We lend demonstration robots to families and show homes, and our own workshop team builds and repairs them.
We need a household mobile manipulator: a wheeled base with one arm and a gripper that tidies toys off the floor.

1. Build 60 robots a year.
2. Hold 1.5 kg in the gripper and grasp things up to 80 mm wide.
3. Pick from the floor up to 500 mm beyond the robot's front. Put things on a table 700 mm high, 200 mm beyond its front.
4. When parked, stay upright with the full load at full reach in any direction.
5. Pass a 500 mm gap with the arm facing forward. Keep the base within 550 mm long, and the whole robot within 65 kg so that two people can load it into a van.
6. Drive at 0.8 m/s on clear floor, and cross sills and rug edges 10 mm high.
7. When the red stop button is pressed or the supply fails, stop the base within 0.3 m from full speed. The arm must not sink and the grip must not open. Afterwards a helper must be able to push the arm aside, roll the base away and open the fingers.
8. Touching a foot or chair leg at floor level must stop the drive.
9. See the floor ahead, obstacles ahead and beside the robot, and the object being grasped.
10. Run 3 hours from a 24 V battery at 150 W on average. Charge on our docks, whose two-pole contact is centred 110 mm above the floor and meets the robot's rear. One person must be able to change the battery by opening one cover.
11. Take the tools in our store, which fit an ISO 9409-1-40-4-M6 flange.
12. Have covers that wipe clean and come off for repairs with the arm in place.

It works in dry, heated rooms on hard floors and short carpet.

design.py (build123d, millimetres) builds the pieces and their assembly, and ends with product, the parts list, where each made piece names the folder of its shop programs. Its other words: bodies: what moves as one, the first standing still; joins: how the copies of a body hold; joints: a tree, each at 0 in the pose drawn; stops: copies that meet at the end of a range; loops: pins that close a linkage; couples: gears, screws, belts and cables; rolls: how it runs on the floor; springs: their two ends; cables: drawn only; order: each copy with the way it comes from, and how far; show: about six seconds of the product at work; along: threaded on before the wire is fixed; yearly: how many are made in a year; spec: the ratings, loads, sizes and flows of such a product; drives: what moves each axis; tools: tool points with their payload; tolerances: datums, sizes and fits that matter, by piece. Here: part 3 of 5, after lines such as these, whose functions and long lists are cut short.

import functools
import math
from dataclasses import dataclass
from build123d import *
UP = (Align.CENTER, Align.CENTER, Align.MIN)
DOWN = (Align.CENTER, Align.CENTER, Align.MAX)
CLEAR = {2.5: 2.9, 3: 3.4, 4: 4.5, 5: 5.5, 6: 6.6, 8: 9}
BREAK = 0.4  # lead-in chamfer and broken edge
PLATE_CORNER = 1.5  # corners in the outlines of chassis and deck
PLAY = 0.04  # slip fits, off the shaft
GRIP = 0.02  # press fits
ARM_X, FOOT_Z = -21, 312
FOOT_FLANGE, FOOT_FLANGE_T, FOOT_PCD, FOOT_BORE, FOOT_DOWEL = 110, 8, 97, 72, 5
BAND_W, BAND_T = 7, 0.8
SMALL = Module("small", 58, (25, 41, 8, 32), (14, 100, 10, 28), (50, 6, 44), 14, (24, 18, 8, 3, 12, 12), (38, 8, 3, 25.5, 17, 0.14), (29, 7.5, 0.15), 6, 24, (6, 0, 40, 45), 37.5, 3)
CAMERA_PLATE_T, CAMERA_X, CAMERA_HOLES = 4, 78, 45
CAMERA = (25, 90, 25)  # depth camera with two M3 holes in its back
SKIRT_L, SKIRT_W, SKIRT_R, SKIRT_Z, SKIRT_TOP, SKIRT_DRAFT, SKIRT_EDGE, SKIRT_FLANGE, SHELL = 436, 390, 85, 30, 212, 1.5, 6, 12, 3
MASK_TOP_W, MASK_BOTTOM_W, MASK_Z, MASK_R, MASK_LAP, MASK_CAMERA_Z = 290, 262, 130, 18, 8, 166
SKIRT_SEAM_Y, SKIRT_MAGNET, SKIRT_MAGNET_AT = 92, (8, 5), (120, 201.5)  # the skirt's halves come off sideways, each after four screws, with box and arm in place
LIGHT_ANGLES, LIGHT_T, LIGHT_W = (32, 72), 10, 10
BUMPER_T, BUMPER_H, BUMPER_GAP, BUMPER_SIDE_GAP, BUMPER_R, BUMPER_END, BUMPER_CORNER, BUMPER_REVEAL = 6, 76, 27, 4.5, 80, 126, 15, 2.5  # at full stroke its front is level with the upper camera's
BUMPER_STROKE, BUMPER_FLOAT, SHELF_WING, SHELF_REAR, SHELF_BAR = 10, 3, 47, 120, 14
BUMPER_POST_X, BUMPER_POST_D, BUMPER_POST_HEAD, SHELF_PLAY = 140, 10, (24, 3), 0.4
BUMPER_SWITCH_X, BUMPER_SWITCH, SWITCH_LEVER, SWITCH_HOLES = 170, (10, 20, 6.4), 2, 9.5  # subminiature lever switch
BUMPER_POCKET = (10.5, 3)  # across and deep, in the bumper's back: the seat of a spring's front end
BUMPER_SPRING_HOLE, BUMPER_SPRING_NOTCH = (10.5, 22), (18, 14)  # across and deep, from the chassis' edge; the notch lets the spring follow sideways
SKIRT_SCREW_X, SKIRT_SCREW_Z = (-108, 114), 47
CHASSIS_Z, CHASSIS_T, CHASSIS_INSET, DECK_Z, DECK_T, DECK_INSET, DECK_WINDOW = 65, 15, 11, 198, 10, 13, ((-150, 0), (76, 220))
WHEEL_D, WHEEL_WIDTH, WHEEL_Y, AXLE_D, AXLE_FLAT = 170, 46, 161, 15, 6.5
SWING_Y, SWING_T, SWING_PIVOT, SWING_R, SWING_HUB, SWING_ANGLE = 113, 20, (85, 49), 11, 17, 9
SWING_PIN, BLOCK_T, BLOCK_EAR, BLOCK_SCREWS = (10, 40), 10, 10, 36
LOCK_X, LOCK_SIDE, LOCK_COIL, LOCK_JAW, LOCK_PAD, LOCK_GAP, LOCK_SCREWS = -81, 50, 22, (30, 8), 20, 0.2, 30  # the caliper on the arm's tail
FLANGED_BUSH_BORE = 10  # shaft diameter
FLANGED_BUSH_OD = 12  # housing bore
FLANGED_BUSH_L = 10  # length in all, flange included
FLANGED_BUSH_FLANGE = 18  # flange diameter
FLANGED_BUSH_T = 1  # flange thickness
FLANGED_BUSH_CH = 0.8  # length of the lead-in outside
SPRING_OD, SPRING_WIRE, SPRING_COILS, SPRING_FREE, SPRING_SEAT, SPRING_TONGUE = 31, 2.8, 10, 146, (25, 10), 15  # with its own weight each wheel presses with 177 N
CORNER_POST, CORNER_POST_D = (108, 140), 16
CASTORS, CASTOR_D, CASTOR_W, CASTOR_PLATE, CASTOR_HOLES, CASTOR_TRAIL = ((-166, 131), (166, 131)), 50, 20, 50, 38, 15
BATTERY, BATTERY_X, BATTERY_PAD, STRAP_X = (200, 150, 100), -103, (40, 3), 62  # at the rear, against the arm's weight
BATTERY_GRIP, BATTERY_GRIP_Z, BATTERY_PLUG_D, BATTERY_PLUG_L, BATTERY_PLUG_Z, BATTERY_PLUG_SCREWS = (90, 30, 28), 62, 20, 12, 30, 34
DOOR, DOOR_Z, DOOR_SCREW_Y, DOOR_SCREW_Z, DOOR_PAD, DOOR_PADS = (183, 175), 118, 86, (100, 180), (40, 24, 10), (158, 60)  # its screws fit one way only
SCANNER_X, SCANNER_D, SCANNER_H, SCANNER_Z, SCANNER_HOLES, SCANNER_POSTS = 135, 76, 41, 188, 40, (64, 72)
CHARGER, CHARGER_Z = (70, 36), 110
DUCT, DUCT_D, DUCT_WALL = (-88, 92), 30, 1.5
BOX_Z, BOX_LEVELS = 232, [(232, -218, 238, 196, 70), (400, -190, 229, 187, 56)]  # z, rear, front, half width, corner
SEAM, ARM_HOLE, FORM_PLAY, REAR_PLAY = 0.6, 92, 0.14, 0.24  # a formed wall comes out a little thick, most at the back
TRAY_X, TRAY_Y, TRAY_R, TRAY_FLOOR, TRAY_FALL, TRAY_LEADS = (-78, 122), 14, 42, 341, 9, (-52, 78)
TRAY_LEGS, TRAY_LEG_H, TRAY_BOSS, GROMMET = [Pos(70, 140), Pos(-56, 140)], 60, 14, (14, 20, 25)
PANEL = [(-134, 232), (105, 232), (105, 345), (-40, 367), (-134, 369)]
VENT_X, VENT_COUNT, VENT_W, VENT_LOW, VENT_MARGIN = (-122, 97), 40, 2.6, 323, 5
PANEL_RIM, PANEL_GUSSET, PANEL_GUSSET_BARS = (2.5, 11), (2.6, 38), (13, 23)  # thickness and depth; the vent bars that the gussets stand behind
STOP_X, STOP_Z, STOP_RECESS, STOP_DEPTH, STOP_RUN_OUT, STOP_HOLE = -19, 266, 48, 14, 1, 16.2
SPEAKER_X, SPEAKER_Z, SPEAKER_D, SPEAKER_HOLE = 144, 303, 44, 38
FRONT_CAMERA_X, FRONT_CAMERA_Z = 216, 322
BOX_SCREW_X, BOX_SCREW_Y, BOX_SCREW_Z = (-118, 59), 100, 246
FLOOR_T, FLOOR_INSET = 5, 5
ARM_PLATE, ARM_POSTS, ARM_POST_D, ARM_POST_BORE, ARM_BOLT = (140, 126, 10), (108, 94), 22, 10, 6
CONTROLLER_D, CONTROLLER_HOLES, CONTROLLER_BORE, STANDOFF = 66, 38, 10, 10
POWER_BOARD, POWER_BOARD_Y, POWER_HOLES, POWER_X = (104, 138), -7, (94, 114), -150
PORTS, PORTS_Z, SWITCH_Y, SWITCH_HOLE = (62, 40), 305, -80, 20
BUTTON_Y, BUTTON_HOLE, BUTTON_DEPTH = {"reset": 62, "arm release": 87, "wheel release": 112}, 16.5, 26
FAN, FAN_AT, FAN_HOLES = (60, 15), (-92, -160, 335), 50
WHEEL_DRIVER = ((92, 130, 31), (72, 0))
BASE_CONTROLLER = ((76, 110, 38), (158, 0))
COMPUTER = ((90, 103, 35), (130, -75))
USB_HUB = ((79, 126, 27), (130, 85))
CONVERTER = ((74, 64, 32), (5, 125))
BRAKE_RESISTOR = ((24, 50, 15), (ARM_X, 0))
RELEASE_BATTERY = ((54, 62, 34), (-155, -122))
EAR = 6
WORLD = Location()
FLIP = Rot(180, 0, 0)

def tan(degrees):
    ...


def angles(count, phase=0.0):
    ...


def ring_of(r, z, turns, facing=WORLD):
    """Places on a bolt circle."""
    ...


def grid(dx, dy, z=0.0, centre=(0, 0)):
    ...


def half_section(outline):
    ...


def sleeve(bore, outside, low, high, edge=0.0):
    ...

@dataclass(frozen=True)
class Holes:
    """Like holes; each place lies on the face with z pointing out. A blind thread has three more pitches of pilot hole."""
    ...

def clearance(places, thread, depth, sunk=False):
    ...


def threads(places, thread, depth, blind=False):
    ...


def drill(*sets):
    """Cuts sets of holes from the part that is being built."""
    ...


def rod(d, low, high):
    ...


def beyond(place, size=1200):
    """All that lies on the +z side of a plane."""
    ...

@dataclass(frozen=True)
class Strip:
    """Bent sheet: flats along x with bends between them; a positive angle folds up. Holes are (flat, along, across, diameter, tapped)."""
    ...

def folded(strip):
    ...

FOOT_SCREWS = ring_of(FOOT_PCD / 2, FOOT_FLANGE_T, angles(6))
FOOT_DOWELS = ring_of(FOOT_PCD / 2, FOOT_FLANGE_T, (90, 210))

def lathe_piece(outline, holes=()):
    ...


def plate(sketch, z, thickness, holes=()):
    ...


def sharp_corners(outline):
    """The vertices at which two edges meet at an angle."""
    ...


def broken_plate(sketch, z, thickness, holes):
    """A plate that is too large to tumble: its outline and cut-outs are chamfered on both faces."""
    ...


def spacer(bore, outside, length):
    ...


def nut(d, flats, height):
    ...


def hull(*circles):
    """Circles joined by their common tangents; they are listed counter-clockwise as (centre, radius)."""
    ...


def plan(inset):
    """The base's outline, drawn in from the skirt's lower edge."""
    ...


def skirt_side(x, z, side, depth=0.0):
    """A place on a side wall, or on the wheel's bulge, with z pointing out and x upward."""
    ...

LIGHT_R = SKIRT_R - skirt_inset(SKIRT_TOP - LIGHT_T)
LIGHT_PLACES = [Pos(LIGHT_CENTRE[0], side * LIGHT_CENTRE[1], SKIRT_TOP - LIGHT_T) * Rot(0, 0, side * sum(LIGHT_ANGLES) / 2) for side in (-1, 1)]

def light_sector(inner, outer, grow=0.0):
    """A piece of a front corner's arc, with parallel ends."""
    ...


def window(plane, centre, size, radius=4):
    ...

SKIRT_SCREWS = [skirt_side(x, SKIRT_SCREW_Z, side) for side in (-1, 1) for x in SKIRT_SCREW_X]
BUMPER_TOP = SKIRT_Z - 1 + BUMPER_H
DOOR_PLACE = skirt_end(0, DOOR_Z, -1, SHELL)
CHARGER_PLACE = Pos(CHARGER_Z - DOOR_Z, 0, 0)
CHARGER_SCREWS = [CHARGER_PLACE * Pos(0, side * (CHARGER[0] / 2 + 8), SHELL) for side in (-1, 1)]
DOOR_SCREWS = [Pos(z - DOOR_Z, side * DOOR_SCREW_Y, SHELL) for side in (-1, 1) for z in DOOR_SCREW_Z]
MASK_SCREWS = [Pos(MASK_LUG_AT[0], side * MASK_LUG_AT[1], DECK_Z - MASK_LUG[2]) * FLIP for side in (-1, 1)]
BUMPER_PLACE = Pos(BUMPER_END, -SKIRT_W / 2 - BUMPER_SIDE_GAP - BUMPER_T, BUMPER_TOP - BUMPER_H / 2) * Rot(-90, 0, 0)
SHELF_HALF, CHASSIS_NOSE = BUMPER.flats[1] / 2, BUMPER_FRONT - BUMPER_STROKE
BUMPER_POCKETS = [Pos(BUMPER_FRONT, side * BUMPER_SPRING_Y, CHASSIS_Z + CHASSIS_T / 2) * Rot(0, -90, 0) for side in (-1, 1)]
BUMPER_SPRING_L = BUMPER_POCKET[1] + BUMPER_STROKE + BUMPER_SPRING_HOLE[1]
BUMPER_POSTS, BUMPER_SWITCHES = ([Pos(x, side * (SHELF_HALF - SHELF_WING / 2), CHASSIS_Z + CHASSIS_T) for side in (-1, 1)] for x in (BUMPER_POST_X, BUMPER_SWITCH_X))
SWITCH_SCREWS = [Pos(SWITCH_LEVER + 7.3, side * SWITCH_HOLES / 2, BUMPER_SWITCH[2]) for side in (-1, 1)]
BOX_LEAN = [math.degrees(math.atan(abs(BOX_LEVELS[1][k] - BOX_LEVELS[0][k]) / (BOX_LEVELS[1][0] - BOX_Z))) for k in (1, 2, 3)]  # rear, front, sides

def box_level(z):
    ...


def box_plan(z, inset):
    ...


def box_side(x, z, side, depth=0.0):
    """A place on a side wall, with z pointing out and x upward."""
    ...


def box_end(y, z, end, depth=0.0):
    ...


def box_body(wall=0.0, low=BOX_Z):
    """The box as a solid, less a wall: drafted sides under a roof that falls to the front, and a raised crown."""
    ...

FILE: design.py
def tray_plan(grow=0.0):
    """The dip on the left side, in which the upper arm swings low; it keeps a collar round the arm's foot."""
    with BuildSketch() as sketch:
        with Locations((sum(TRAY_X) / 2, TRAY_Y - grow)):
            RectangleRounded(TRAY_X[1] - TRAY_X[0] + 2 * grow, SKIRT_W, TRAY_R + grow, align=(Align.CENTER, Align.MIN))
        with Locations((ARM_X, 0)):
            Circle(ARM_HOLE / 2 + SHELL - min(grow, SHELL), mode=Mode.SUBTRACT)
    return sketch.sketch


def tray_floor(grow=0.0):
    return Pos(0, 0, TRAY_FLOOR - grow) * Rot(-TRAY_FALL, 0, 0)


def tray_room(grow=0.0):
    with BuildPart() as room:
        extrude(Pos(0, 0, BOX_Z) * tray_plan(grow), SKIRT_W)
        add(beyond(tray_floor(grow) * FLIP), mode=Mode.SUBTRACT)
    return room.part


TRAY_LAP = SHELL + 0.1
TRAY_CUT_Z = TRAY_FLOOR - TRAY_LAP - 194 * tan(TRAY_FALL)


def tray_cut_plan():
    with BuildSketch() as sketch:
        with Locations((sum(TRAY_X) / 2, TRAY_Y - TRAY_LAP)):
            RectangleRounded(TRAY_X[1] - TRAY_X[0] + 2 * TRAY_LAP, SKIRT_W, TRAY_R + TRAY_LAP, align=(Align.CENTER, Align.MIN))
        with Locations((ARM_X, 0)):
            Circle(ARM_HOLE / 2)
    return sketch.sketch


PANEL_CUT = Pos(0, -BOX_LEVELS[0][3] - 1, BOX_Z) * Rot(BOX_LEAN[2], 0, 0) * Pos(0, 0, -BOX_Z)  # square to the opposite wall


def panel_outline(grow=0.0):
    with BuildSketch(Plane.XZ) as sketch:
        Polygon(*((x, z - 20 * (z == BOX_Z)) for x, z in PANEL), align=None)
        fillet(sketch.vertices().group_by(Axis.X)[0].sort_by(Axis.Y)[-1:] + sketch.vertices().group_by(Axis.X)[-1].sort_by(Axis.Y)[-1:], 4)
        if grow:
            offset(amount=grow)
    return sketch.sketch


def box_shell(end):
    with BuildPart() as shell:
        add(box_body())
        add(box_body(SHELL, BOX_Z - 10), mode=Mode.SUBTRACT)
        add(beyond(Pos(ARM_X + end * SEAM / 2, 0, BOX_Z) * Rot(0, -90 * end, 0)), mode=Mode.SUBTRACT)
        extrude(Pos(0, 0, TRAY_CUT_Z) * tray_cut_plan(), SKIRT_W, mode=Mode.SUBTRACT)
        extrude(PANEL_CUT * panel_outline(), -22, mode=Mode.SUBTRACT)
    return shell.part


REAR_SCREWS = [box_side(BOX_SCREW_X[0], BOX_SCREW_Z, 1)] + [box_end(y * BOX_SCREW_Y, BOX_SCREW_Z, -1) for y in (-1, 1)]
FRONT_SCREWS = [box_side(BOX_SCREW_X[1], BOX_SCREW_Z, 1)] + [box_end(y * BOX_SCREW_Y, BOX_SCREW_Z, 1) for y in (-1, 1)]
PANEL_SCREWS = [box_side(x, BOX_SCREW_Z, -1) for x in BOX_SCREW_X]
PORT_SCREWS = [box_end(y * (PORTS[0] / 2 + 7), PORTS_Z, -1) for y in (-1, 1)]
BUTTONS = [box_end(y, PORTS_Z, -1) for y in BUTTON_Y.values()]
REAR_SHELL_HOLES = [clearance(REAR_SCREWS + PORT_SCREWS, 3, SHELL), Holes([box_end(SWITCH_Y, PORTS_Z, -1)], SWITCH_HOLE, SHELL), Holes(BUTTONS, BUTTON_HOLE, SHELL)]
FRONT_SHELL_HOLES = [clearance(FRONT_SCREWS, 3, SHELL), Holes([box_side(SPEAKER_X, SPEAKER_Z, -1)], SPEAKER_HOLE, SHELL)]
CAMERA_WINDOW = (CAMERA[1] + 2, CAMERA[0] + 2)


def make_rear_shell():
    with BuildPart() as shell:
        add(box_shell(-1))
        extrude(window(Plane.YZ.offset(BOX_LEVELS[0][1]), (0, PORTS_Z), PORTS), 25, mode=Mode.SUBTRACT)
        drill(*REAR_SHELL_HOLES)
    return shell.part


def make_front_shell():
    with BuildPart() as shell:
        add(box_shell(1))
        extrude(window(Plane.YZ.offset(BOX_LEVELS[0][2]), (0, FRONT_CAMERA_Z), CAMERA_WINDOW, 8), FRONT_CAMERA_X - 2 - BOX_LEVELS[0][2], mode=Mode.SUBTRACT)
        drill(*FRONT_SHELL_HOLES)
    return shell.part


TRAY_GROMMET = Pos(*TRAY_LEADS, TRAY_FLOOR - TRAY_LEADS[1] * tan(TRAY_FALL)) * Rot(-TRAY_FALL, 0, 0)


def make_tray():
    with BuildPart() as tray:
        add(tray_room(SHELL))
        add(box_body(), mode=Mode.INTERSECT)
        with Locations(*(Pos(0, 0, BOX_Z + FLOOR_T + TRAY_LEG_H) * p for p in TRAY_LEGS)):
            Cylinder(TRAY_BOSS / 2, 40, align=UP)
            Hole(CLEAR[4] / 2, 4)
            with Locations((0, 0, 4)):
                Cylinder(4.3, 40, align=UP, mode=Mode.SUBTRACT)
        add(tray_room(), mode=Mode.SUBTRACT)
        with Locations(TRAY_GROMMET):  # way out for the outside cables
            Hole(GROMMET[1] / 2, 2 * SHELL)
    return tray.part


def grommet():
    bore, groove, rim = (d / 2 for d in GROMMET)
    return lathe_piece([(bore, 2, 0.5), (rim, 2, 1), (rim, 0), (groove, 0), (groove, -SHELL - 0.1), (groove + 0.8, -SHELL - 0.1), (groove - 0.5, -SHELL - 2), (bore, -SHELL - 2)])


def panel_top(x):
    (x0, z0), (x1, z1) = next((b, a) for a, b in zip(PANEL[2:], PANEL[3:]) if b[0] <= x <= a[0])
    return z0 + (z1 - z0) * (x - x0) / (x1 - x0)


def vent_x(k):
    return VENT_X[0] + k * (VENT_X[1] - VENT_X[0]) / (VENT_COUNT - 1)


def make_vent_panel():
    """A rim stiffens it; beside the stop button two gussets stand on the box's floor, with a heel against its edge."""
    floor, wall = BOX_Z + FLOOR_T + 0.2, lambda z, depth: (depth - box_level(z)[2], z)
    with BuildPart() as panel:
        extrude(PANEL_CUT * panel_outline(-SEAM), -30)
        for place in (box_side(0, BOX_Z, -1), box_side(0, BOX_Z, -1, PANEL_RIM[1]) * FLIP, Pos(0, 0, BOX_Z) * FLIP):
            add(beyond(place), mode=Mode.SUBTRACT)
        with BuildPart(mode=Mode.SUBTRACT):
            extrude(PANEL_CUT * panel_outline(-SEAM - PANEL_RIM[0]), -30)
            with Locations((0, 0, floor)):
                Box(SKIRT_L, 2 * SKIRT_W, 2 * FLOOR_T, align=DOWN)
            add(beyond(box_side(0, BOX_Z, -1, SHELL)), mode=Mode.SUBTRACT)
        for x in (vent_x(k + 0.5) for k in PANEL_GUSSET_BARS):
            top, heel = panel_top(x) - VENT_MARGIN / 2, wall(BOX_Z, FLOOR_INSET - 0.3)[0]
            with BuildSketch(Plane.YZ.offset(x)):
                Polygon(wall(BOX_Z, 1), (heel, BOX_Z), (heel, floor), wall(floor, PANEL_GUSSET[1]), wall(STOP_Z, PANEL_GUSSET[1]), wall(top, PANEL_RIM[1] - 1), wall(top, 1), align=None)
            extrude(amount=PANEL_GUSSET[0] / 2, both=True)
        with BuildSketch(Plane.XZ.offset(SKIRT_W / 2 - 16)):
            for x in map(vent_x, range(VENT_COUNT)):
                with Locations((x, VENT_LOW)):
                    Rectangle(VENT_W, panel_top(x) - VENT_MARGIN - VENT_LOW, align=(Align.CENTER, Align.MIN))
        extrude(amount=30, mode=Mode.SUBTRACT)
        with BuildSketch(Plane(box_side(STOP_X, STOP_Z, -1, 1))):  # the stop button's recess
            RectangleRounded(STOP_RECESS + 4, STOP_RECESS + 4, 5)
        extrude(amount=-STOP_DEPTH - 1)
        with BuildSketch(Plane(box_side(STOP_X, STOP_Z, -1, -1))):
            RectangleRounded(STOP_RECESS, STOP_RECESS, 3)
        extrude(amount=-STOP_DEPTH - 1, mode=Mode.SUBTRACT)
        with Locations(box_side(STOP_X, BOX_Z, -1, STOP_RUN_OUT)):  # it runs out to the lower edge
            Box(STOP_RECESS, STOP_RECESS, SHELL, align=UP, mode=Mode.SUBTRACT)
        drill(Holes([box_side(STOP_X, STOP_Z, -1, STOP_DEPTH)], STOP_HOLE, 3), clearance(PANEL_SCREWS, 3, SHELL + 1))
    return panel.part


# ================================================================ Frames of base and box

CHASSIS_TOP, DECK_TOP, FLOOR_TOP = CHASSIS_Z + CHASSIS_T, DECK_Z + DECK_T, BOX_Z + FLOOR_T
AXLE_Z = WHEEL_D / 2
BRACKET_T, BRACKET_W = 3, 16


def skirt_bracket():
    """Lies on the chassis and reaches down round its edge."""
    turn = math.radians(90 - SKIRT_DRAFT)
    along = (CHASSIS_TOP - BRACKET_T + 2 * BRACKET_T * math.cos(turn) - skirt_side(0, SKIRT_SCREW_Z, 1, SHELL).position.Z) / math.sin(turn)
    return Strip(BRACKET_T, BRACKET_W, (30, along + 8), (SKIRT_DRAFT - 90,), ((0, 9, 0, CLEAR[5], False), (1, along, 0, 3, True)))


def shell_bracket(lean):
    """Stands on the box's floor and leans with the wall."""
    turn = math.radians(90 + lean)
    along = (BOX_SCREW_Z - SHELL * math.sin(math.radians(lean)) - FLOOR_TOP - 2 * BRACKET_T * (1 - math.cos(turn))) / math.sin(turn)
    return Strip(BRACKET_T, BRACKET_W, (22, along + 7), (90 + lean,), ((0, 8, 0, CLEAR[4], False), (1, along, 0, 3, True)))


def door_bracket():
    """Stands on the chassis beside the battery and carries two screws of the door and two of the skirt."""
    turn = math.radians(90 + SKIRT_DRAFT)
    along = ((DOOR_PLACE * DOOR_SCREWS[0] * Pos(0, 0, -SHELL)).position.Z - CHASSIS_TOP - 2 * BRACKET_T * (1 - math.cos(turn))) / math.sin(turn)
    upper, apart = along + DOOR_SCREW_Z[1] - DOOR_SCREW_Z[0], SKIRT_SEAM_Y - DOOR_SCREW_Y
    return Strip(BRACKET_T, 4 * apart, (22, upper + 8), (90 + SKIRT_DRAFT,), ((0, 8, 0, CLEAR[5], False), *((1, up, side * apart, 3, True) for up in (along, upper) for side in (-1, 1))))


DOOR_BRACKET = door_bracket()
DOOR_BRACKETS = [DOOR_PLACE * Pos(DOOR_SCREW_Z[0] - DOOR_Z, side * SKIRT_SEAM_Y - DOOR_BRACKET.holes[1][2], 0) * DOOR_BRACKET.hole(1, False).inverse() for side in (-1, 1)]
SKIRT_BRACKET, SHELL_BRACKET, REAR_BRACKET = skirt_bracket(), shell_bracket(BOX_LEAN[2]), shell_bracket(BOX_LEAN[0])
SKIRT_BRACKETS = [p * Pos(0, 0, -SHELL) * Rot(0, 0, 180) * SKIRT_BRACKET.hole(1).inverse() for p in SKIRT_SCREWS]
SHELL_BRACKETS = [p * Pos(0, 0, -SHELL) * SHELL_BRACKET.hole(1, False).inverse() for p in PANEL_SCREWS + FRONT_SCREWS + REAR_SCREWS[:1]]
REAR_BRACKETS = [p * Pos(0, 0, -SHELL) * REAR_BRACKET.hole(1, False).inverse() for p in REAR_SCREWS[1:]]

# The battery slides under two padded straps onto the plug in its stop, and the door's pads keep it there
STRAP_T, STRAP_FOOT, STRAP_W, STRAP_ROOM = 2, 18, 25, (BATTERY[1] + 2, BATTERY[2] + 0.7 * BATTERY_PAD[1])
STRAP_RISE = STRAP_ROOM[1] - 3 * STRAP_T
STRAP = Strip(STRAP_T, STRAP_W, (STRAP_FOOT, STRAP_RISE, STRAP_ROOM[0] - 2 * STRAP_T, STRAP_RISE, STRAP_FOOT), (90, -90, -90, 90),
              ((0, 8, 0, CLEAR[5], False), (4, STRAP_FOOT - 8, 0, CLEAR[5], False)))

STRAPS = [Pos(BATTERY_X + side * STRAP_X, -STRAP_ROOM[0] / 2 - 2 * STRAP_T - STRAP_FOOT, CHASSIS_TOP) * Rot(0, 0, 90) for side in (-1, 1)]
PLUG_RISE = BATTERY_PLUG_Z - 2 * BRACKET_T
BATTERY_STOP = Strip(BRACKET_T, 60, (20, 40), (90,),
                     (*((0, 8, side * 20, CLEAR[5], False) for side in (-1, 1)), *((1, PLUG_RISE, side * BATTERY_PLUG_SCREWS / 2, 3, True) for side in (-1, 1)), (1, PLUG_RISE, 0, BATTERY_PLUG_D + 1, False)))
BATTERY_STOP_PLACE = Pos(BATTERY_X + BATTERY[0] / 2 + 2 * BRACKET_T + BATTERY_STOP.flats[0], 0, CHASSIS_TOP) * Rot(0, 0, 180)

SEAT_T, SEAT_BACK = 3, 40
SEAT = Strip(SEAT_T, 90, (2 * SEAT_BACK - 2, 28), (-90,),
             (*((0, SEAT_BACK + p.position.X, p.position.Y, 3, True) for p in grid(*SCANNER_POSTS)), *((0, SEAT_BACK + p.position.X, p.position.Y, CLEAR[3], False) for p in grid(SCANNER_HOLES, SCANNER_HOLES)),
              *((1, SCANNER_Z - 2 * SEAT_T - MASK_CAMERA_Z, side * CAMERA_HOLES / 2, CLEAR[3], False) for side in (-1, 1))))
SEAT_PLACE = Pos(SCANNER_X - SEAT_BACK, 0, SCANNER_Z - SEAT_T)

MAST_FOOT, MAST_RISE = 24, FRONT_CAMERA_Z - FLOOR_TOP - 2 * SEAT_T
MAST = Strip(SEAT_T, 60, (MAST_FOOT, MAST_RISE + 9), (90,), (*((0, 9, side * 20, CLEAR[4], False) for side in (-1, 1)), *((1, MAST_RISE, side * CAMERA_HOLES / 2, CLEAR[3], False) for side in (-1, 1))))
MAST_PLACE = Pos(FRONT_CAMERA_X - 2 * SEAT_T - MAST_FOOT, 0, FLOOR_TOP)

FAN_RISE = FAN_AT[2] - FLOOR_TOP - 2 * BRACKET_T
FAN_STAND = Strip(BRACKET_T, FAN[0] + 6, (MAST_FOOT, FAN_RISE + FAN[0] / 2 + 3), (90,),
                  (*((0, 9, side * 22, CLEAR[4], False) for side in (-1, 1)), *((1, FAN_RISE + p.position.X, p.position.Y, 3, True) for p in grid(FAN_HOLES, FAN_HOLES)), (1, FAN_RISE, 0, FAN[0] - 3, False)))
FAN_STAND_PLACE = Pos(FAN_AT[0], FAN_AT[1] + 2 * BRACKET_T + MAST_FOOT, FLOOR_TOP) * Rot(0, 0, -90)


def make_skirt_bracket():
    return folded(SKIRT_BRACKET)


def make_shell_bracket():
    return folded(SHELL_BRACKET)


def make_rear_bracket():
    return folded(REAR_BRACKET)


def make_battery_strap():
    return folded(STRAP)


def make_battery_stop():
    return folded(BATTERY_STOP)


def make_door_bracket():
    return folded(DOOR_BRACKET)


def make_scanner_seat():
    return folded(SEAT)


def make_camera_mast():
    return folded(MAST)


def make_fan_stand():
    return folded(FAN_STAND)


def level(places, z, facing=WORLD):
    """The same spots on a horizontal face."""
    return [Pos(p.position.X, p.position.Y, z) * facing for p in places]


def ear_holes(unit, z):
    (_, width, _), (x, y) = unit
    return [Pos(x, y + side * (width / 2 + EAR), z) for side in (-1, 1)]


CASTOR_PLACES = [Pos(x, side * y, CHASSIS_Z) for x, y in CASTORS for side in (-1, 1)]
CASTOR_SCREWS = [c * p for c in CASTOR_PLACES for p in grid(CASTOR_HOLES, CASTOR_HOLES)]
# A swing arm's nose stops its droop against the chassis, and the end of its cut-out stops the bump
PIVOT_DROP, SWING = CHASSIS_Z - SWING_PIVOT[1], math.radians(SWING_ANGLE)
SWING_NOSE, BUMP_STOP_X = (PIVOT_DROP - SWING_R) / math.sin(SWING), SWING_PIVOT[0] - (PIVOT_DROP * math.cos(SWING) - SWING_R) / math.sin(SWING)
BLOCK_Y, SPRING_Z = SWING_T / 2 + 0.1 + FLANGED_BUSH_T, AXLE_Z + SWING_HUB
PIVOTS = [Pos(SWING_PIVOT[0], side * SWING_Y, SWING_PIVOT[1]) for side in (-1, 1)]
BLOCK_SCREWS_AT = [pivot * p for pivot in PIVOTS for p in grid(BLOCK_SCREWS, 2 * BLOCK_Y + BLOCK_T)]
SPRING_SEATS = [Pos(0, side * SWING_Y, DECK_Z) for side in (-1, 1)]
LOCKS = [Pos(LOCK_X, side * SWING_Y, CHASSIS_TOP + LOCK_SIDE / 2) * Rot(90 * side, 0, 0) for side in (-1, 1)]
LOCK_FEET = [[Pos(end * LOCK_SCREWS / 2, -side * LOCK_SIDE / 2, (SWING_T + LOCK_COIL) / 2 + 2) * Rot(90 * side, 0, 0) for end in (-1, 1)] for side in (-1, 1)]
LOCK_SCREWS_AT = [lock * p for lock, feet in zip(LOCKS, LOCK_FEET) for p in feet]
CORNER_POSTS = grid(2 * CORNER_POST[0], 2 * CORNER_POST[1], CHASSIS_TOP)
ARM_COLUMNS = grid(*ARM_POSTS, centre=(ARM_X, 0))
BRACKET_FEET = [p * SKIRT_BRACKET.hole(0) for p in SKIRT_BRACKETS] + [p * DOOR_BRACKET.hole(0) for p in DOOR_BRACKETS] + [BATTERY_STOP_PLACE * BATTERY_STOP.hole(k) for k in (0, 1)]
STRAP_FEET = [p * STRAP.hole(k) for p in STRAPS for k in (0, 1)]
BOX_FEET = ([p * SHELL_BRACKET.hole(0) for p in SHELL_BRACKETS] + [p * REAR_BRACKET.hole(0) for p in REAR_BRACKETS] + [FAN_STAND_PLACE * FAN_STAND.hole(k) for k in (0, 1)])
MAST_FEET = [MAST_PLACE * MAST.hole(k) for k in (0, 1)]


def chassis_outline():
    with BuildSketch() as sketch:
        add(plan(CHASSIS_INSET))
        with Locations(*((CHASSIS_NOSE, p.position.Y) for p in BUMPER_POCKETS)):  # two tongues hold the springs and stop the bumper
            RectangleRounded(2 * BUMPER_SPRING_HOLE[1], 40, 3, align=(Align.MAX, Align.CENTER))
            RectangleRounded(2 * BUMPER_SPRING_NOTCH[1], BUMPER_SPRING_NOTCH[0], 3, mode=Mode.SUBTRACT)
        for side in (-1, 1):  # wheel, swing arm and axle nut drop out through these
            for rear, front, inner in ((-WHEEL_D / 2 - 9, WHEEL_D / 2 + 12, WHEEL_Y - WHEEL_WIDTH / 2 - 2.5), (-WHEEL_D / 2 - 9, BUMP_STOP_X, SWING_Y - SWING_T / 2 - 4), (-20, 24, SWING_Y - 34)):
                with Locations(((rear + front) / 2, side * (inner + 60))):
                    RectangleRounded(front - rear, 120, 3, mode=Mode.SUBTRACT)
            with Locations((LOCK_X, side * SWING_Y)):
                RectangleRounded(LOCK_SIDE - 6, SWING_T + 8, 3, mode=Mode.SUBTRACT)
        fillet(sharp_corners(sketch), PLATE_CORNER)
    return sketch.sketch


CHASSIS_HOLES = [threads(level(CASTOR_SCREWS + BLOCK_SCREWS_AT + BRACKET_FEET + STRAP_FEET + BUMPER_POSTS, CHASSIS_TOP), 5, CHASSIS_T), clearance(CORNER_POSTS, 6, CHASSIS_T),
                 threads(ear_holes(WHEEL_DRIVER, CHASSIS_TOP) + ear_holes(BASE_CONTROLLER, CHASSIS_TOP), 4, 8, blind=True), clearance(level(LOCK_SCREWS_AT, CHASSIS_TOP), 5, CHASSIS_T),
                 threads(level([s * p for s in BUMPER_SWITCHES for p in SWITCH_SCREWS], CHASSIS_TOP), 2.5, 7, blind=True),
                 Holes([p * Pos(0, 0, BUMPER_STROKE + BUMPER_SPRING_NOTCH[1]) * FLIP for p in BUMPER_POCKETS], BUMPER_SPRING_HOLE[0], BUMPER_SPRING_HOLE[1] - BUMPER_SPRING_NOTCH[1], blind=True)]
CHASSIS_MOUTHS = Holes(level(CHASSIS_HOLES[0].places, CHASSIS_Z, FLIP), CHASSIS_HOLES[0].d, 1, sink=CHASSIS_HOLES[0].d + 2 * BREAK)  # the through threads are countersunk on the open underside


def make_chassis_plate():
    return broken_plate(chassis_outline(), CHASSIS_Z, CHASSIS_T, [*CHASSIS_HOLES, CHASSIS_MOUTHS])


def deck_outline():
    with BuildSketch() as sketch:
        add(plan(DECK_INSET))
        for place in LIGHT_PLACES:
            add(Pos(0, 0, -place.position.Z) * place * light_sector(LIGHT_R - LIGHT_W - 7, SKIRT_R, 3), mode=Mode.SUBTRACT)
        with Locations((SCANNER_X, 0)):
            Circle(SCANNER_D / 2 + 2, mode=Mode.SUBTRACT)
        with Locations(DUCT):
            Circle(DUCT_D / 2 + 0.1, mode=Mode.SUBTRACT)
        with Locations(DECK_WINDOW[0]):  # lightens the rear, where the battery already weighs
            RectangleRounded(*DECK_WINDOW[1], 15, mode=Mode.SUBTRACT)
        fillet(sharp_corners(sketch), PLATE_CORNER)
    return sketch.sketch


DECK_HOLES = [clearance(level(CORNER_POSTS, DECK_TOP), 6, DECK_T), clearance(level(SPRING_SEATS, DECK_TOP), 5, DECK_T), threads(level(ARM_COLUMNS, DECK_TOP), ARM_BOLT, DECK_T),
              clearance(grid(*SCANNER_POSTS, DECK_TOP, (SCANNER_X, 0)), 3, DECK_T), threads(level(MASK_SCREWS, DECK_TOP), 4, DECK_T)]


def make_deck():
    return broken_plate(deck_outline(), DECK_Z, DECK_T, DECK_HOLES)


def floor_outline():
    with BuildSketch() as sketch:
        add(box_plan(BOX_Z, FLOOR_INSET))
        with Locations(DUCT):
            Circle(DUCT_D / 2 + 0.3, mode=Mode.SUBTRACT)
        with Locations((10, -115)):  # air inlet
            with GridLocations(14, 0, 7, 1):
                SlotOverall(70, 7, rotation=90, mode=Mode.SUBTRACT)
    return sketch.sketch


POWER_POSTS = grid(*POWER_HOLES, FLOOR_TOP, (POWER_X, 0))
FLOOR_HOLES = [clearance(level(ARM_COLUMNS, FLOOR_TOP), ARM_BOLT, FLOOR_T), threads(POWER_POSTS, 3, FLOOR_T),
               threads(level(BOX_FEET + MAST_FEET + TRAY_LEGS, FLOOR_TOP) + [p for unit in (COMPUTER, USB_HUB, CONVERTER, BRAKE_RESISTOR, RELEASE_BATTERY) for p in ear_holes(unit, FLOOR_TOP)], 4, FLOOR_T)]


def make_box_floor():
    return broken_plate(floor_outline(), BOX_Z, FLOOR_T, FLOOR_HOLES)


def arm_plate_outline():
    with BuildSketch() as sketch:
        RectangleRounded(*ARM_PLATE[:2], 14)
        Circle(12, mode=Mode.SUBTRACT)
    return sketch.sketch


ARM_PLATE_HOLES = [clearance(grid(*ARM_POSTS), ARM_BOLT, ARM_PLATE[2]), threads(level(FOOT_SCREWS, 0), 5, ARM_PLATE[2]), threads(grid(CONTROLLER_HOLES, CONTROLLER_HOLES), 3, ARM_PLATE[2]),
                   Holes(level(FOOT_DOWELS, 0), FOOT_DOWEL - GRIP, ARM_PLATE[2], reamed=True)]


def make_arm_plate():
    return plate(arm_plate_outline(), -ARM_PLATE[2], ARM_PLATE[2], ARM_PLATE_HOLES)


POST_L, ARM_POST_L, BOX_SPACER_L, DUCT_L = DECK_Z - CHASSIS_TOP, FOOT_Z - ARM_PLATE[2] - FLOOR_TOP, BOX_Z - DECK_TOP, FLOOR_TOP - DECK_Z
POST_HOLES = [threads([Pos(0, 0, POST_L), FLIP], 6, 13, blind=True)]


def make_corner_post():
    return lathe_piece([(0, 0), (CORNER_POST_D / 2, 0), (CORNER_POST_D / 2, POST_L), (0, POST_L)], POST_HOLES)


def make_arm_post():
    return spacer(ARM_POST_BORE, ARM_POST_D, ARM_POST_L)


def make_box_spacer():
    return spacer(ARM_POST_BORE, ARM_POST_D, BOX_SPACER_L)


def make_cable_duct():
    return spacer(DUCT_D - 2 * DUCT_WALL, DUCT_D, DUCT_L)


def make_wheel_spring():
    return spacer(SPRING_OD - 2 * SPRING_WIRE, SPRING_OD, DECK_Z - SPRING_Z)


SPRING_SEAT_OUTLINE = [(0, -SPRING_SEAT[1]), (SPRING_SEAT[0] / 2, -SPRING_SEAT[1], 2), (SPRING_SEAT[0] / 2, 0), (0, 0)]
SPRING_SEAT_HOLES = [threads([WORLD], 5, SPRING_SEAT[1])]


def make_spring_seat():
    return lathe_piece(SPRING_SEAT_OUTLINE, SPRING_SEAT_HOLES)


ARM_PIVOT = (SWING_PIVOT[0], SWING_PIVOT[1] - AXLE_Z)


def swing_arm_outline():
    """Seen along the axle, which is the origin; a tongue on top enters the spring, and the tail's arc runs in the caliper."""
    (x, y), hub, tongue, knee = ARM_PIVOT, SWING_HUB, SWING_HUB + SPRING_SEAT[1], 2 * SWING_R
    half = [(hub, hub), (SPRING_TONGUE / 2, hub), (SPRING_TONGUE / 2 - 2, tongue)]
    pad = Vector(LOCK_X - x, LOCKS[0].position.Z - SWING_PIVOT[1])
    with BuildSketch() as sketch:
        with Locations(Pos(x, y) * Rot(0, 0, math.degrees(math.atan2(pad.Y, pad.X)))):
            Circle(pad.length + LOCK_PAD / 2)
            Circle(pad.length - LOCK_PAD / 2, mode=Mode.SUBTRACT)
            Rectangle(2 * pad.length, 2 * pad.length * SWING + LOCK_PAD, align=(Align.MIN, Align.CENTER), mode=Mode.INTERSECT)
            with Locations((pad.length, 0)):
                Rectangle(pad.length - math.hypot(x, y), LOCK_PAD, align=(Align.MAX, Align.CENTER))
        Polygon((-hub, -SWING_R), (hub, y - SWING_R), (x + SWING_NOSE, y - SWING_R), (x + SWING_NOSE, y + SWING_R), (hub + SWING_R, y + SWING_R), (hub, y + knee), *half, *((-u, v) for u, v in half[::-1]), align=None)
        with Locations((x + SWING_NOSE, y)):
            Circle(SWING_R)
    return sketch.sketch


SWING_ARM_HOLES = [Holes([Pos(0, 0, SWING_T / 2)], AXLE_D, SWING_T, reamed=True), Holes([Pos(*ARM_PIVOT, SWING_T / 2)], SWING_PIN[0] - GRIP, SWING_T, reamed=True),
                   threads([Pos(SWING_HUB, 0, 0) * Rot(0, 90, 0)], 6, SWING_HUB - AXLE_D / 2 + 1)]


def make_swing_arm():
    return plate(swing_arm_outline(), -SWING_T / 2, SWING_T, SWING_ARM_HOLES)


def pivot_block_outline():
    with BuildSketch() as sketch:
        Circle(SWING_R)
        Rectangle(2 * SWING_R, PIVOT_DROP, align=(Align.CENTER, Align.MIN))
        with Locations((0, PIVOT_DROP)):
            Rectangle(BLOCK_SCREWS + 12, BLOCK_EAR, align=(Align.CENTER, Align.MAX))
    return sketch.sketch


PIVOT_BLOCK_HOLES = [Holes([Pos(0, 0, BLOCK_T)], FLANGED_BUSH_OD, BLOCK_T, reamed=True), clearance([Pos(side * BLOCK_SCREWS / 2, PIVOT_DROP, BLOCK_T / 2) * Rot(-90, 0, 0) for side in (-1, 1)], 5, BLOCK_EAR)]


def make_pivot_block():
    return plate(pivot_block_outline(), 0, BLOCK_T, PIVOT_BLOCK_HOLES)


# ---- Bought units of base and box

WHEEL_MID, AXLE_END = WHEEL_Y - SWING_Y, -SWING_T / 2 - 9


def make_flanged_bush_bush():
    with BuildPart() as bush:
        with Locations((0, 0, FLANGED_BUSH_T - FLANGED_BUSH_L)):
            Cylinder(FLANGED_BUSH_OD / 2, FLANGED_BUSH_L, align=(Align.CENTER, Align.CENTER, Align.MIN))
        chamfer(bush.edges().filter_by(GeomType.CIRCLE).sort_by(Axis.Z)[0], FLANGED_BUSH_CH, FLANGED_BUSH_CH * math.tan(math.radians(30)), reference=bush.faces().filter_by(GeomType.CYLINDER)[0])
        Cylinder(FLANGED_BUSH_FLANGE / 2, FLANGED_BUSH_T, align=(Align.CENTER, Align.CENTER, Align.MIN))
        Cylinder(FLANGED_BUSH_BORE / 2, 3 * FLANGED_BUSH_L, mode=Mode.SUBTRACT)
        rims = bush.edges().filter_by(GeomType.CIRCLE)
        chamfer(rims.group_by(Axis.Z)[-1].sort_by(SortBy.RADIUS)[0], 0.3 * FLANGED_BUSH_T)
        fillet(rims.group_by(Axis.Z)[-1].sort_by(SortBy.RADIUS)[-1], 0.2 * FLANGED_BUSH_T)
    return bush.part


def hub_stator():
    """The axle with its flat and thread, the brake's cover, and the windings inside the wheel."""
    half, coil, side = SWING_T / 2, WHEEL_WIDTH / 2 - 8, WHEEL_MID - WHEEL_WIDTH / 2 - 0.5
    with BuildPart() as part:
        revolve(half_section([(0, AXLE_END), (6, AXLE_END), (6, 0.5 - half), ((AXLE_D - PLAY) / 2, 0.5 - half), ((AXLE_D - PLAY) / 2, half), (11, half), (11, side - 7), (28, side - 7, 1), (28, side), (11, side),
                              (11, WHEEL_MID - coil), (60, WHEEL_MID - coil, 3), (60, WHEEL_MID + coil, 3), (0, WHEEL_MID + coil)]), Axis.Z)
        with Locations((0, -AXLE_FLAT - 1, -1)):
            Box(AXLE_D, 2, SWING_T - 2, mode=Mode.SUBTRACT)
    return part.part


def hub_rotor():
    low, high = WHEEL_MID - WHEEL_WIDTH / 2, WHEEL_MID + WHEEL_WIDTH / 2
    return lathe_piece([(11.1, low), (67, low, 2), (67, high, 2), (0, high), (0, high - 7.8), (60.6, high - 7.8), (60.6, low + 7.8), (11.1, low + 7.8)])


def hub_tyre():
    with BuildPart() as tyre:
        revolve(half_section(sleeve(134, WHEEL_D, WHEEL_MID - WHEEL_WIDTH / 2, WHEEL_MID + WHEEL_WIDTH / 2)), Axis.Z)
        fillet(tyre.edges().filter_by(GeomType.CIRCLE).group_by(SortBy.RADIUS)[-1], 10)
    return tyre.part


def suspension_lock():
    """A caliper, drawn released; z runs through its pads toward the coil, and it has threads on two faces."""
    face, back = SWING_T / 2 + LOCK_GAP, -LOCK_SIDE / 2
    with BuildPart() as caliper:
        extrude(window(Plane.XY.offset(face + 1), (0, 0), (LOCK_SIDE, LOCK_SIDE)), LOCK_COIL)
        with Locations((back, 0, -face - LOCK_JAW[1])):
            Box(LOCK_JAW[1], LOCK_JAW[0], 2 * face + LOCK_JAW[1] + 1, align=(Align.MIN, Align.CENTER, Align.MIN))
            Box(LOCK_PAD / 2 + 1 - back, LOCK_JAW[0], LOCK_JAW[1] - 1, align=(Align.MIN, Align.CENTER, Align.MIN))
        with Locations(Pos(0, 0, face), Pos(0, 0, -face) * FLIP):
            Cylinder(LOCK_PAD / 2 - 1, 1, align=UP)
        drill(Holes(sum(LOCK_FEET, []), 5, 12))
    return caliper.part


CASTOR_AXLE = Pos(-CASTOR_TRAIL, 0, CASTOR_D / 2 - CHASSIS_Z) * Rot(-90, 0, 0)


def castor_plate():
    with BuildPart() as part:
        extrude(window(Plane.XY, (0, 0), (CASTOR_PLATE, CASTOR_PLATE), 5), -2)
        revolve(half_section([(0, -2), (14.5, -2), (18.5, -5.8), (4, -5.8), (4, -12.2), (6, -12.2), (5, -14), (0, -14)]), Axis.Z)
        drill(Holes(grid(CASTOR_HOLES, CASTOR_HOLES), 5.5, 2))
    return part.part


def castor_fork():
    with BuildPart() as fork:
        extrude(Plane.XZ * hull(((-CASTOR_TRAIL, CASTOR_AXLE.position.Z), 8), ((16, -14), 4), ((-16, -14), 4)), 14, both=True)
        with Locations((0, 0, -12)):
            Box(2 * CASTOR_D, 25, CHASSIS_Z, align=DOWN, mode=Mode.SUBTRACT)
        revolve(half_section([(0, -10), (20, -10), (18.5, -6), (0, -6)]), Axis.Z)
        Cylinder(4.1, 26, mode=Mode.SUBTRACT)
        add(CASTOR_AXLE * rod(6, -13.5, 13.5))
    return fork.part


def castor_wheel():
    with BuildPart() as wheel:
        revolve(half_section(sleeve(6.2, CASTOR_D, -CASTOR_W / 2, CASTOR_W / 2)), Axis.Z)
        fillet(wheel.edges().filter_by(GeomType.CIRCLE).group_by(SortBy.RADIUS)[-1], 3)
        revolve(half_section(sleeve(6.2, 15, -12.3, 12.3)), Axis.Z)
    return wheel.part


def battery():
    """Its back has a grip with a lip for the fingers, its front the socket."""
    wide, high, deep = BATTERY_GRIP
    with BuildPart() as pack:
        Box(*BATTERY, align=UP)
        fillet(pack.edges(), 4)
        for start, rise in ((0, 0), (5, 12)):
            extrude(window(Plane.YZ.offset(start - BATTERY[0] / 2), (0, BATTERY_GRIP_Z + rise / 2), (wide, high + rise), 8), deep - start, mode=Mode.SUBTRACT)
        drill(Holes([Pos(BATTERY[0] / 2, 0, BATTERY_PLUG_Z) * Rot(0, 90, 0)], BATTERY_PLUG_D + 0.4, BATTERY_PLUG_L + 1, sink=BATTERY_PLUG_D + 4))
    return pack.part


BATTERY_PLUG_EARS = [Pos(0, side * BATTERY_PLUG_SCREWS / 2, 3.5) for side in (-1, 1)]


def battery_plug():
    """Its nose floats in the flange, and finds the battery's socket as that slides in."""
    tip = -BRACKET_T - BATTERY_PLUG_L
    with BuildPart() as plug:
        revolve(half_section([(0, tip), (BATTERY_PLUG_D / 2, tip, 2), (BATTERY_PLUG_D / 2, 0), (12, 0), (12, 15, 1), (0, 15)]), Axis.Z)
        extrude(window(Plane.XY, (0, 0), (12, BATTERY_PLUG_SCREWS + 10), 3), BATTERY_PLUG_EARS[0].position.Z)
        drill(clearance(BATTERY_PLUG_EARS, 3, 4))
    return plug.part


def cased_unit(unit, fins=0):
    """An electronics case with a screw ear at each end."""
    length, width, height = unit[0]
    with BuildPart() as case:
        extrude(window(Plane.XY, (0, 0), (length, width), 4), height)
        extrude(window(Plane.XY, (0, 0), (24, width + 4 * EAR), 3), 2)
        if fins:
            with Locations((0, 0, height)):
                with GridLocations(length / (fins + 2), 0, fins, 1):
                    Box(length / (fins + 2) / 2, width, 6, align=DOWN, mode=Mode.SUBTRACT)
        drill(clearance(grid(0, width + 2 * EAR, 2)[:2], 4, 2))
    return case.part


SCANNER_FEET = [p * FLIP for p in grid(SCANNER_HOLES, SCANNER_HOLES)]


def laser_scanner():
    r = SCANNER_D / 2
    return lathe_piece([(0, 0), (r, 0), (r, 24, 1), (r - 3, 24), (r - 4, SCANNER_H, 2), (0, SCANNER_H)], [Holes(SCANNER_FEET, 3, 7)])


def inset_holes(size, reach):
    return [Pos(0, side * (size[0] / 2 + reach), 0) for side in (-1, 1)]


def inset_unit(size, reach, thread, depth, marks):
    """A unit that shows through a window of a cover and is screwed to it from behind; x is up, z out."""
    with BuildPart() as unit:
        extrude(window(Plane.XY, (0, 0), (size[1] + 6, size[0] + 4 * reach), 3), -7)
        extrude(window(Plane.XY, (0, 0), (size[1] - 3, size[0] - 1), 4), SHELL)
        extrude(window(Plane.XY, (0, 0), (size[1] - 3, size[0] - 1), 4), -depth)
        for x, y, high, wide, deep in marks:
            with Locations((x, y, SHELL)):
                Box(high, wide, deep, align=DOWN, mode=Mode.SUBTRACT)
        drill(Holes(inset_holes(size, reach), thread, 7))
    return unit.part


def charging_contacts():
    return inset_unit(CHARGER, 8, 4, 7, [(x, 0, 8, 54, 1) for x in (-8, 8)])


def service_ports():
    return inset_unit(PORTS, 7, 3, 24, [(8, -14, 12, 15, 12), (-9, -14, 6, 15, 9), (8, 14, 6, 13, 9), (-9, 14, 6, 13, 9)])


def main_switch():
    """A round rocker whose barbs snap behind the panel."""
    r = SWITCH_HOLE / 2 - 0.05
    return lathe_piece([(0, -20), (r - 0.5, -20), (r - 0.5, -9), (r + 0.5, -SHELL - 0.2), (r, -SHELL - 0.2), (r, 0), (11.5, 0), (11.5, 2, 1), (8, 2), (7, 5), (0, 5)])


def loudspeaker():
    r, bezel = SPEAKER_HOLE / 2 - 0.1, SPEAKER_D / 2
    with BuildPart() as speaker:
        revolve(half_section([(0, -20), (11, -20), (11, -13), (r, -8), (r, 0), (bezel, 0), (bezel, 3, 1), (bezel - 4, 3), (7, -1), (5, 1), (0, 1.5)]), Axis.Z)
        with BuildSketch(Plane.XY.offset(2)):  # the grille's bars
            with GridLocations(6, 0, 5, 1):
                Rectangle(1.5, SPEAKER_D)
            Circle(bezel - 2, mode=Mode.INTERSECT)
        extrude(amount=1)
    return speaker.part


def stop_body():
    with BuildPart() as body:
        revolve(half_section([(0, -12), (8, -12), (8, 0), (10, 0), (10, 5), (7, 5), (7, 13), (0, 13)]), Axis.Z)
        with Locations((0, 0, -12)):
            Box(11, 11, 20, align=DOWN)
    return body.part


def stop_head():
    return lathe_piece([(0, 13), (7, 13), (7, 9), (11, 9), (15, 15), (15, 23, 2), (9, 25), (8, 24), (0, 24)])


def fan():
    side, depth = FAN
    with BuildPart() as part:
        extrude(window(Plane.XY, (0, 0), (side, side), 4), depth)
        Cylinder(side / 2 - 1.5, depth, align=UP, mode=Mode.SUBTRACT)
        Cylinder(14, depth - 1, align=UP)
        with Locations(*ring_of(20, 8, angles(7), Rot(35, 0, 0))):
            Box(14, 13, 1)
        with Locations(*ring_of(21, 1, angles(3))):
            Box(17, 3, 2)
        drill(Holes(grid(FAN_HOLES, FAN_HOLES, depth), 4.3, depth))
    return part.part


def tray_standoff():
    with BuildPart() as part:
        add(nut(4, 7, TRAY_LEG_H))
        add(rod(4, -6, TRAY_LEG_H - 10))
    return part.part


def bumper_switch():
    """Lies on its side, with its terminals toward +x."""
    deep, long, thick = BUMPER_SWITCH
    with BuildPart() as switch:
        extrude(window(Plane.XY, (SWITCH_LEVER + deep / 2, 0), (deep, long), 0.5), thick)
        with Locations(*((SWITCH_LEVER + deep, y, thick / 2) for y in (-8, 0, 8))):
            Box(3.5, 0.5, 2.8, align=(Align.MIN, Align.CENTER, Align.CENTER))
        drill(Holes(SWITCH_SCREWS, 2.6, thick))
    return switch.part


def switch_lever():
    """Drawn pressed, with its tip on x = 0."""
    half = BUMPER_SWITCH[1] / 2 - 1
    with BuildPart() as lever:
        with BuildSketch(Plane.XY.offset(BUMPER_SWITCH[2] / 2)):
            Polygon((SWITCH_LEVER, -half), (SWITCH_LEVER, 1 - half), (1.2, 1 - half), (1.2, half - 2), (0.9, half - 2), (0.9, -half), align=None)
            with Locations((0.7, half - 2)):
                Circle(0.7)
        extrude(amount=1.8, both=True)
    return lever.part


def button_body():
    return lathe_piece([(0, -BUTTON_DEPTH), (7, -BUTTON_DEPTH), (7, -15), (8, -15), (8, 0), (9, 0), (9, 2, 0.8), (6.1, 2), (6.1, -0.5), (0, -0.5)])


def button_cap():
    return lathe_piece([(0, -0.5), (6, -0.5), (6, 2.3, 0.3), (0, 2.3)])


def light_strip():
    with BuildPart() as strip:
        extrude(light_sector(LIGHT_R - LIGHT_W - 2, LIGHT_R - LIGHT_W - 0.05, -2), LIGHT_T)
    return strip.part


def wrist_band():
    return spacer(SMALL.barrel, SMALL.barrel + 2 * BAND_T, BAND_W)


# ================================================================ Assembly: every copy with its place, body and step

PLACES, BODIES, HARDWARE = {}, {"chassis": []}, {}
JOINS, ORDER, JOINTS, COUPLES, LOOPS, STOPS, SPRINGS, DRIVES, CABLES = ([] for _ in range(9))
HEADS = {"Cap": "ISO4762", "Button": "ISO7380", "Countersunk": "ISO10642", "Set": "ISO4026"}
ABOVE, BELOW, AHEAD, BEHIND, LEFT, RIGHT = WORLD, FLIP, Rot(0, 90, 0), Rot(0, -90, 0), Rot(-90, 0, 0), Rot(90, 0, 0)


def at(place, *offset):
    return [round(v, 4) for v in (place * Pos(*offset)).position]


def way(place):
    return [round(v, 6) for v in Plane(place).z_dir]


def put(name, body, *places):
    """Enters copies of a piece and returns their names."""
    known = PLACES.setdefault(name, [])
    names = [f"{name}-{len(known) + k + 1}" for k in range(len(places))]
    known += places
    BODIES.setdefault(body, []).extend(names)
    return names


def copies(name, piece):
    return [place * piece for place in PLACES[name]]


def step(names, side=None, travel=120):
    """The copies come in from where the place's z axis points."""
    return {"put": names} if side is None else {"put": names, "from": way(side), "travel": travel}


def group(name, *steps):
    ORDER.append({"group": name, "steps": list(steps)})
    return [f"@{name}"]


def join(how, first, second):
    JOINS.extend([a, b, how] for a in first for b in second)


def screws(head, d, length, body, places, frame=WORLD, locked=False, strong=False, reach=20):
    name = f"{head} screw M{d}x{length}" + ", class 12.9" * strong + ", thread lock" * locked
    HARDWARE[name] = f"{HEADS[head]} M{d}x{length}"
    steps = {}
    for place in (frame * p for p in places):
        steps.setdefault(tuple(way(place)), step([], place, length + reach))["put"] += put(name, body, place)
    return list(steps.values())


def on_wall(places, play):
    return [p * Pos(0, 0, play) for p in places]


def pins(d, length, body, places, tight_in):
    name = f"Pin {d}x{length}"
    HARDWARE[name] = f"ISO2338 {d}x{length}"
    names = put(name, body, *places)
    join("press", names, tight_in)
    return names


def hinge(name, on, moves, place, span=None, **more):
    JOINTS.append({"name": name, "type": "hinge", "on": on, "moves": moves, "at": at(place), "axis": way(place), **({"range": span} if span else {}), **more})


def cable(d, *points, finish="black rubber"):
    """Points are (body, place) or, on the chassis, plain coordinates."""
    points = [p if isinstance(p[0], str) else ("chassis", p) for p in points]
    spots = [Vector(*p) for _, p in points]
    runs = [(b - a).normalized() for a, b in zip(spots, spots[1:])]
    ways = [(a + b).normalized() for a, b in zip(runs[:1] + runs, runs + runs[-1:])]
    CABLES.append({"d": d, "finish": finish, "through": [[body, list(p), [round(v, 3) for v in w]] for (body, p), w in zip(points, ways)]})


# ---- Base


def wheel_unit(name, side):
    """A hub motor on its swing arm; it drops out below when the four screws of its pivot blocks are out."""
    pivot, swing, wheel = PIVOTS[side > 0], f"{name} swing arm", f"{name} wheel"
    frame = Pos(0, side * SWING_Y, AXLE_Z) * Rot(0, 0, 90 + 90 * side) * RIGHT * Rot(0, 0, -90 * side)
    arm = put("Swing arm", swing, Pos(0, side * SWING_Y, AXLE_Z) * RIGHT)
    steps = [step(arm), step(pins(*SWING_PIN, swing, [pivot * RIGHT * Pos(0, 0, -SWING_PIN[1] / 2)], arm), RIGHT, 45)]
    for outward in (RIGHT, Rot(0, 0, 180) * RIGHT):
        block, bush = put("Pivot block", "chassis", pivot * outward * Pos(0, 0, BLOCK_Y)), put("Pivot bush", "chassis", pivot * outward * Pos(0, 0, BLOCK_Y) * FLIP)
        join("press", bush, block)
        steps.append(step(group(block[0], step(block), step(bush, outward * FLIP, 15)), outward, 15))
    axle, rim, tyre = put("Hub motor stator", swing, frame), put("Hub motor rotor", wheel, frame), put("Tyre", wheel, frame)
    hinge(f"{name} suspension", "chassis", swing, pivot * LEFT, [-SWING_ANGLE, SWING_ANGLE])
    STOPS.extend({"joint": f"{name} suspension", "at": end, "between": [arm[0], "Chassis plate-1"]} for end in (-SWING_ANGLE, SWING_ANGLE))
    hinge(wheel, swing, wheel, Pos(0, side * WHEEL_Y, AXLE_Z) * LEFT)
    DRIVES.append({"joint": wheel, "by": axle + rim, "rated": 6, "peak": 15, "speed": 680, "brake": True})
    return group(f"{name} drive", *steps, step(axle + rim + tyre, frame, 60), step(put("Axle nut, thread lock", swing, frame * Pos(0, 0, -SWING_T / 2) * FLIP), frame * FLIP, 15),
                 *screws("Set", 6, 10, swing, [Pos(0, -AXLE_FLAT - 10, 0) * RIGHT], frame, locked=True))


def castor(k, place):
    fork, wheel = f"castor {k} fork", f"castor {k} wheel"
    hinge(f"castor {k} swivel", "chassis", fork, place)
    hinge(wheel, fork, wheel, place * CASTOR_AXLE)
    return step(put("Castor plate", "chassis", place) + put("Castor fork", fork, place) + put("Castor wheel", wheel, place * CASTOR_AXLE), BELOW, 20)


def cased(name, unit, z):
    return [step(put(name, "chassis", Pos(*unit[1], z)), ABOVE), *screws("Cap", 4, 8, "chassis", ear_holes(unit, z + 2), locked=True)]

def running_gear():
    chassis = put("Chassis plate", "chassis", WORLD)
    steps = [step(chassis), *(castor(k + 1, p) for k, p in enumerate(CASTOR_PLACES)), *screws("Button", 5, 10, "chassis", level(CASTOR_SCREWS, CHASSIS_Z - 2, FLIP), locked=True, reach=CHASSIS_Z),
             *(step(wheel_unit(name, side), BELOW, 150) for name, side in (("right", -1), ("left", 1))), *screws("Cap", 5, 20, "chassis", level(BLOCK_SCREWS_AT, CHASSIS_Z - BLOCK_EAR, FLIP), locked=True)]
    springs = put("Wheel spring", "chassis", *level(SPRING_SEATS, SPRING_Z))
    for spring, seat, name in zip(springs, SPRING_SEATS, ("right", "left")):
        SPRINGS.append({"copy": spring, "from": [f"{name} swing arm", at(seat, 0, 0, SPRING_Z - DECK_Z)], "to": ["chassis", at(seat)]})
    straps, pads = put("Battery strap", "chassis", *STRAPS), put("Battery pad", "chassis", *(Pos(BATTERY_X + side * STRAP_X, 0, CHASSIS_TOP + STRAP_ROOM[1] - BATTERY_PAD[1]) for side in (-1, 1)))
    for k, (strap, pad) in enumerate(zip(straps, pads)):
        join("glue", [strap], [pad])
        steps.append(step(group(f"strap {k + 1}", step([strap]), step([pad], BELOW, 10)), ABOVE))
    brackets, plug_seat = put("Skirt bracket", "chassis", *SKIRT_BRACKETS) + put("Door bracket", "chassis", *DOOR_BRACKETS), BATTERY_STOP_PLACE * BATTERY_STOP.hole(4)
    stop = group("battery stop", step(put("Battery stop", "chassis", BATTERY_STOP_PLACE)), step(put("Battery plug", "chassis", plug_seat), plug_seat, 20), *screws("Button", 3, 6, "chassis", BATTERY_PLUG_EARS, plug_seat, locked=True))
    return [*steps, step(brackets, ABOVE), step(stop, ABOVE), *screws("Cap", 5, 10, "chassis", level(STRAP_FEET, CHASSIS_TOP + STRAP_T) + BRACKET_FEET, locked=True),
            step(put("Corner post", "chassis", *CORNER_POSTS), ABOVE), *screws("Cap", 6, 25, "chassis", level(CORNER_POSTS, CHASSIS_Z, FLIP), locked=True), step(springs, ABOVE),
            step(put("Suspension lock", "chassis", *LOCKS), BEHIND, 40), *screws("Cap", 5, 25, "chassis", level(LOCK_SCREWS_AT, CHASSIS_Z, FLIP), locked=True),
            *cased("Wheel driver", WHEEL_DRIVER, CHASSIS_TOP), *cased("Base controller", BASE_CONTROLLER, CHASSIS_TOP)]


def battery_bay():
    """The battery goes in last; it comes out by the door's four screws and its grip, and unplugs itself."""
    battery, door = put("Battery", "chassis", Pos(BATTERY_X, 0, CHASSIS_TOP)), put("Battery door", "chassis", DOOR_PLACE)
    pads = put("Door pad", "chassis", *(DOOR_PLACE * Pos(DOOR_PADS[0] - DOOR_Z, side * DOOR_PADS[1], 0) * FLIP for side in (-1, 1)))
    join("glue", door, pads)
    unit = group("battery door", step(door), step(put("Charging contacts", "chassis", DOOR_PLACE * CHARGER_PLACE), DOOR_PLACE * FLIP, 20),
                 *screws("Button", 4, 8, "chassis", CHARGER_SCREWS, DOOR_PLACE), step(pads, DOOR_PLACE * FLIP, 10))
    return [step(battery, BEHIND, 230), step(unit, DOOR_PLACE, 30), *screws("Button", 3, 10, "chassis", DOOR_SCREWS, DOOR_PLACE, locked=True)]


def bumper():
    blade, shelf = put("Bumper", "bumper", BUMPER_PLACE), put("Bumper shelf", "bumper", Pos(0, 0, CHASSIS_TOP))
    lid = put("Bumper lid", "bumper", Pos(0, 0, BUMPER_TOP - BUMPER_T))
    seats = [p * Pos(0, 0, -BUMPER_POCKET[1]) for p in BUMPER_POCKETS]
    guides, springs = put("Bumper post", "chassis", *BUMPER_POSTS), put("Bumper spring", "chassis", *seats)
    join("glue", blade, shelf + lid)
    JOINTS.append({"name": "bumper", "type": "slide", "on": "chassis", "moves": "bumper", "at": [BUMPER_POST_X, 0, CHASSIS_TOP], "axis": way(BEHIND), "range": [0, BUMPER_STROKE]})
    STOPS.extend({"joint": "bumper", "at": end, "between": pair} for end, pair in ((0, shelf + guides[:1]), (BUMPER_STROKE, blade + ["Chassis plate-1"])))
    SPRINGS.extend({"copy": spring, "from": ["bumper", at(p)], "to": ["chassis", at(p, 0, 0, BUMPER_SPRING_L)]} for spring, p in zip(springs, seats))
    return [step(springs, AHEAD, 30), step(group("bumper", step(blade), step(shelf, BEHIND, 15), step(lid, BEHIND, 15)), AHEAD), step(guides, ABOVE, 20),
            *screws("Button", 5, 20, "chassis", level(BUMPER_POSTS, CHASSIS_TOP + BUMPER_T + SHELF_PLAY + BUMPER_POST_HEAD[1]), locked=True),
            *(step(put("Bumper switch", "chassis", p) + put("Bumper switch lever", "chassis", p), ABOVE, 20) for p in BUMPER_SWITCHES),
            *screws("Cap", 2.5, 12, "chassis", [s * p for s in BUMPER_SWITCHES for p in SWITCH_SCREWS], locked=True)]
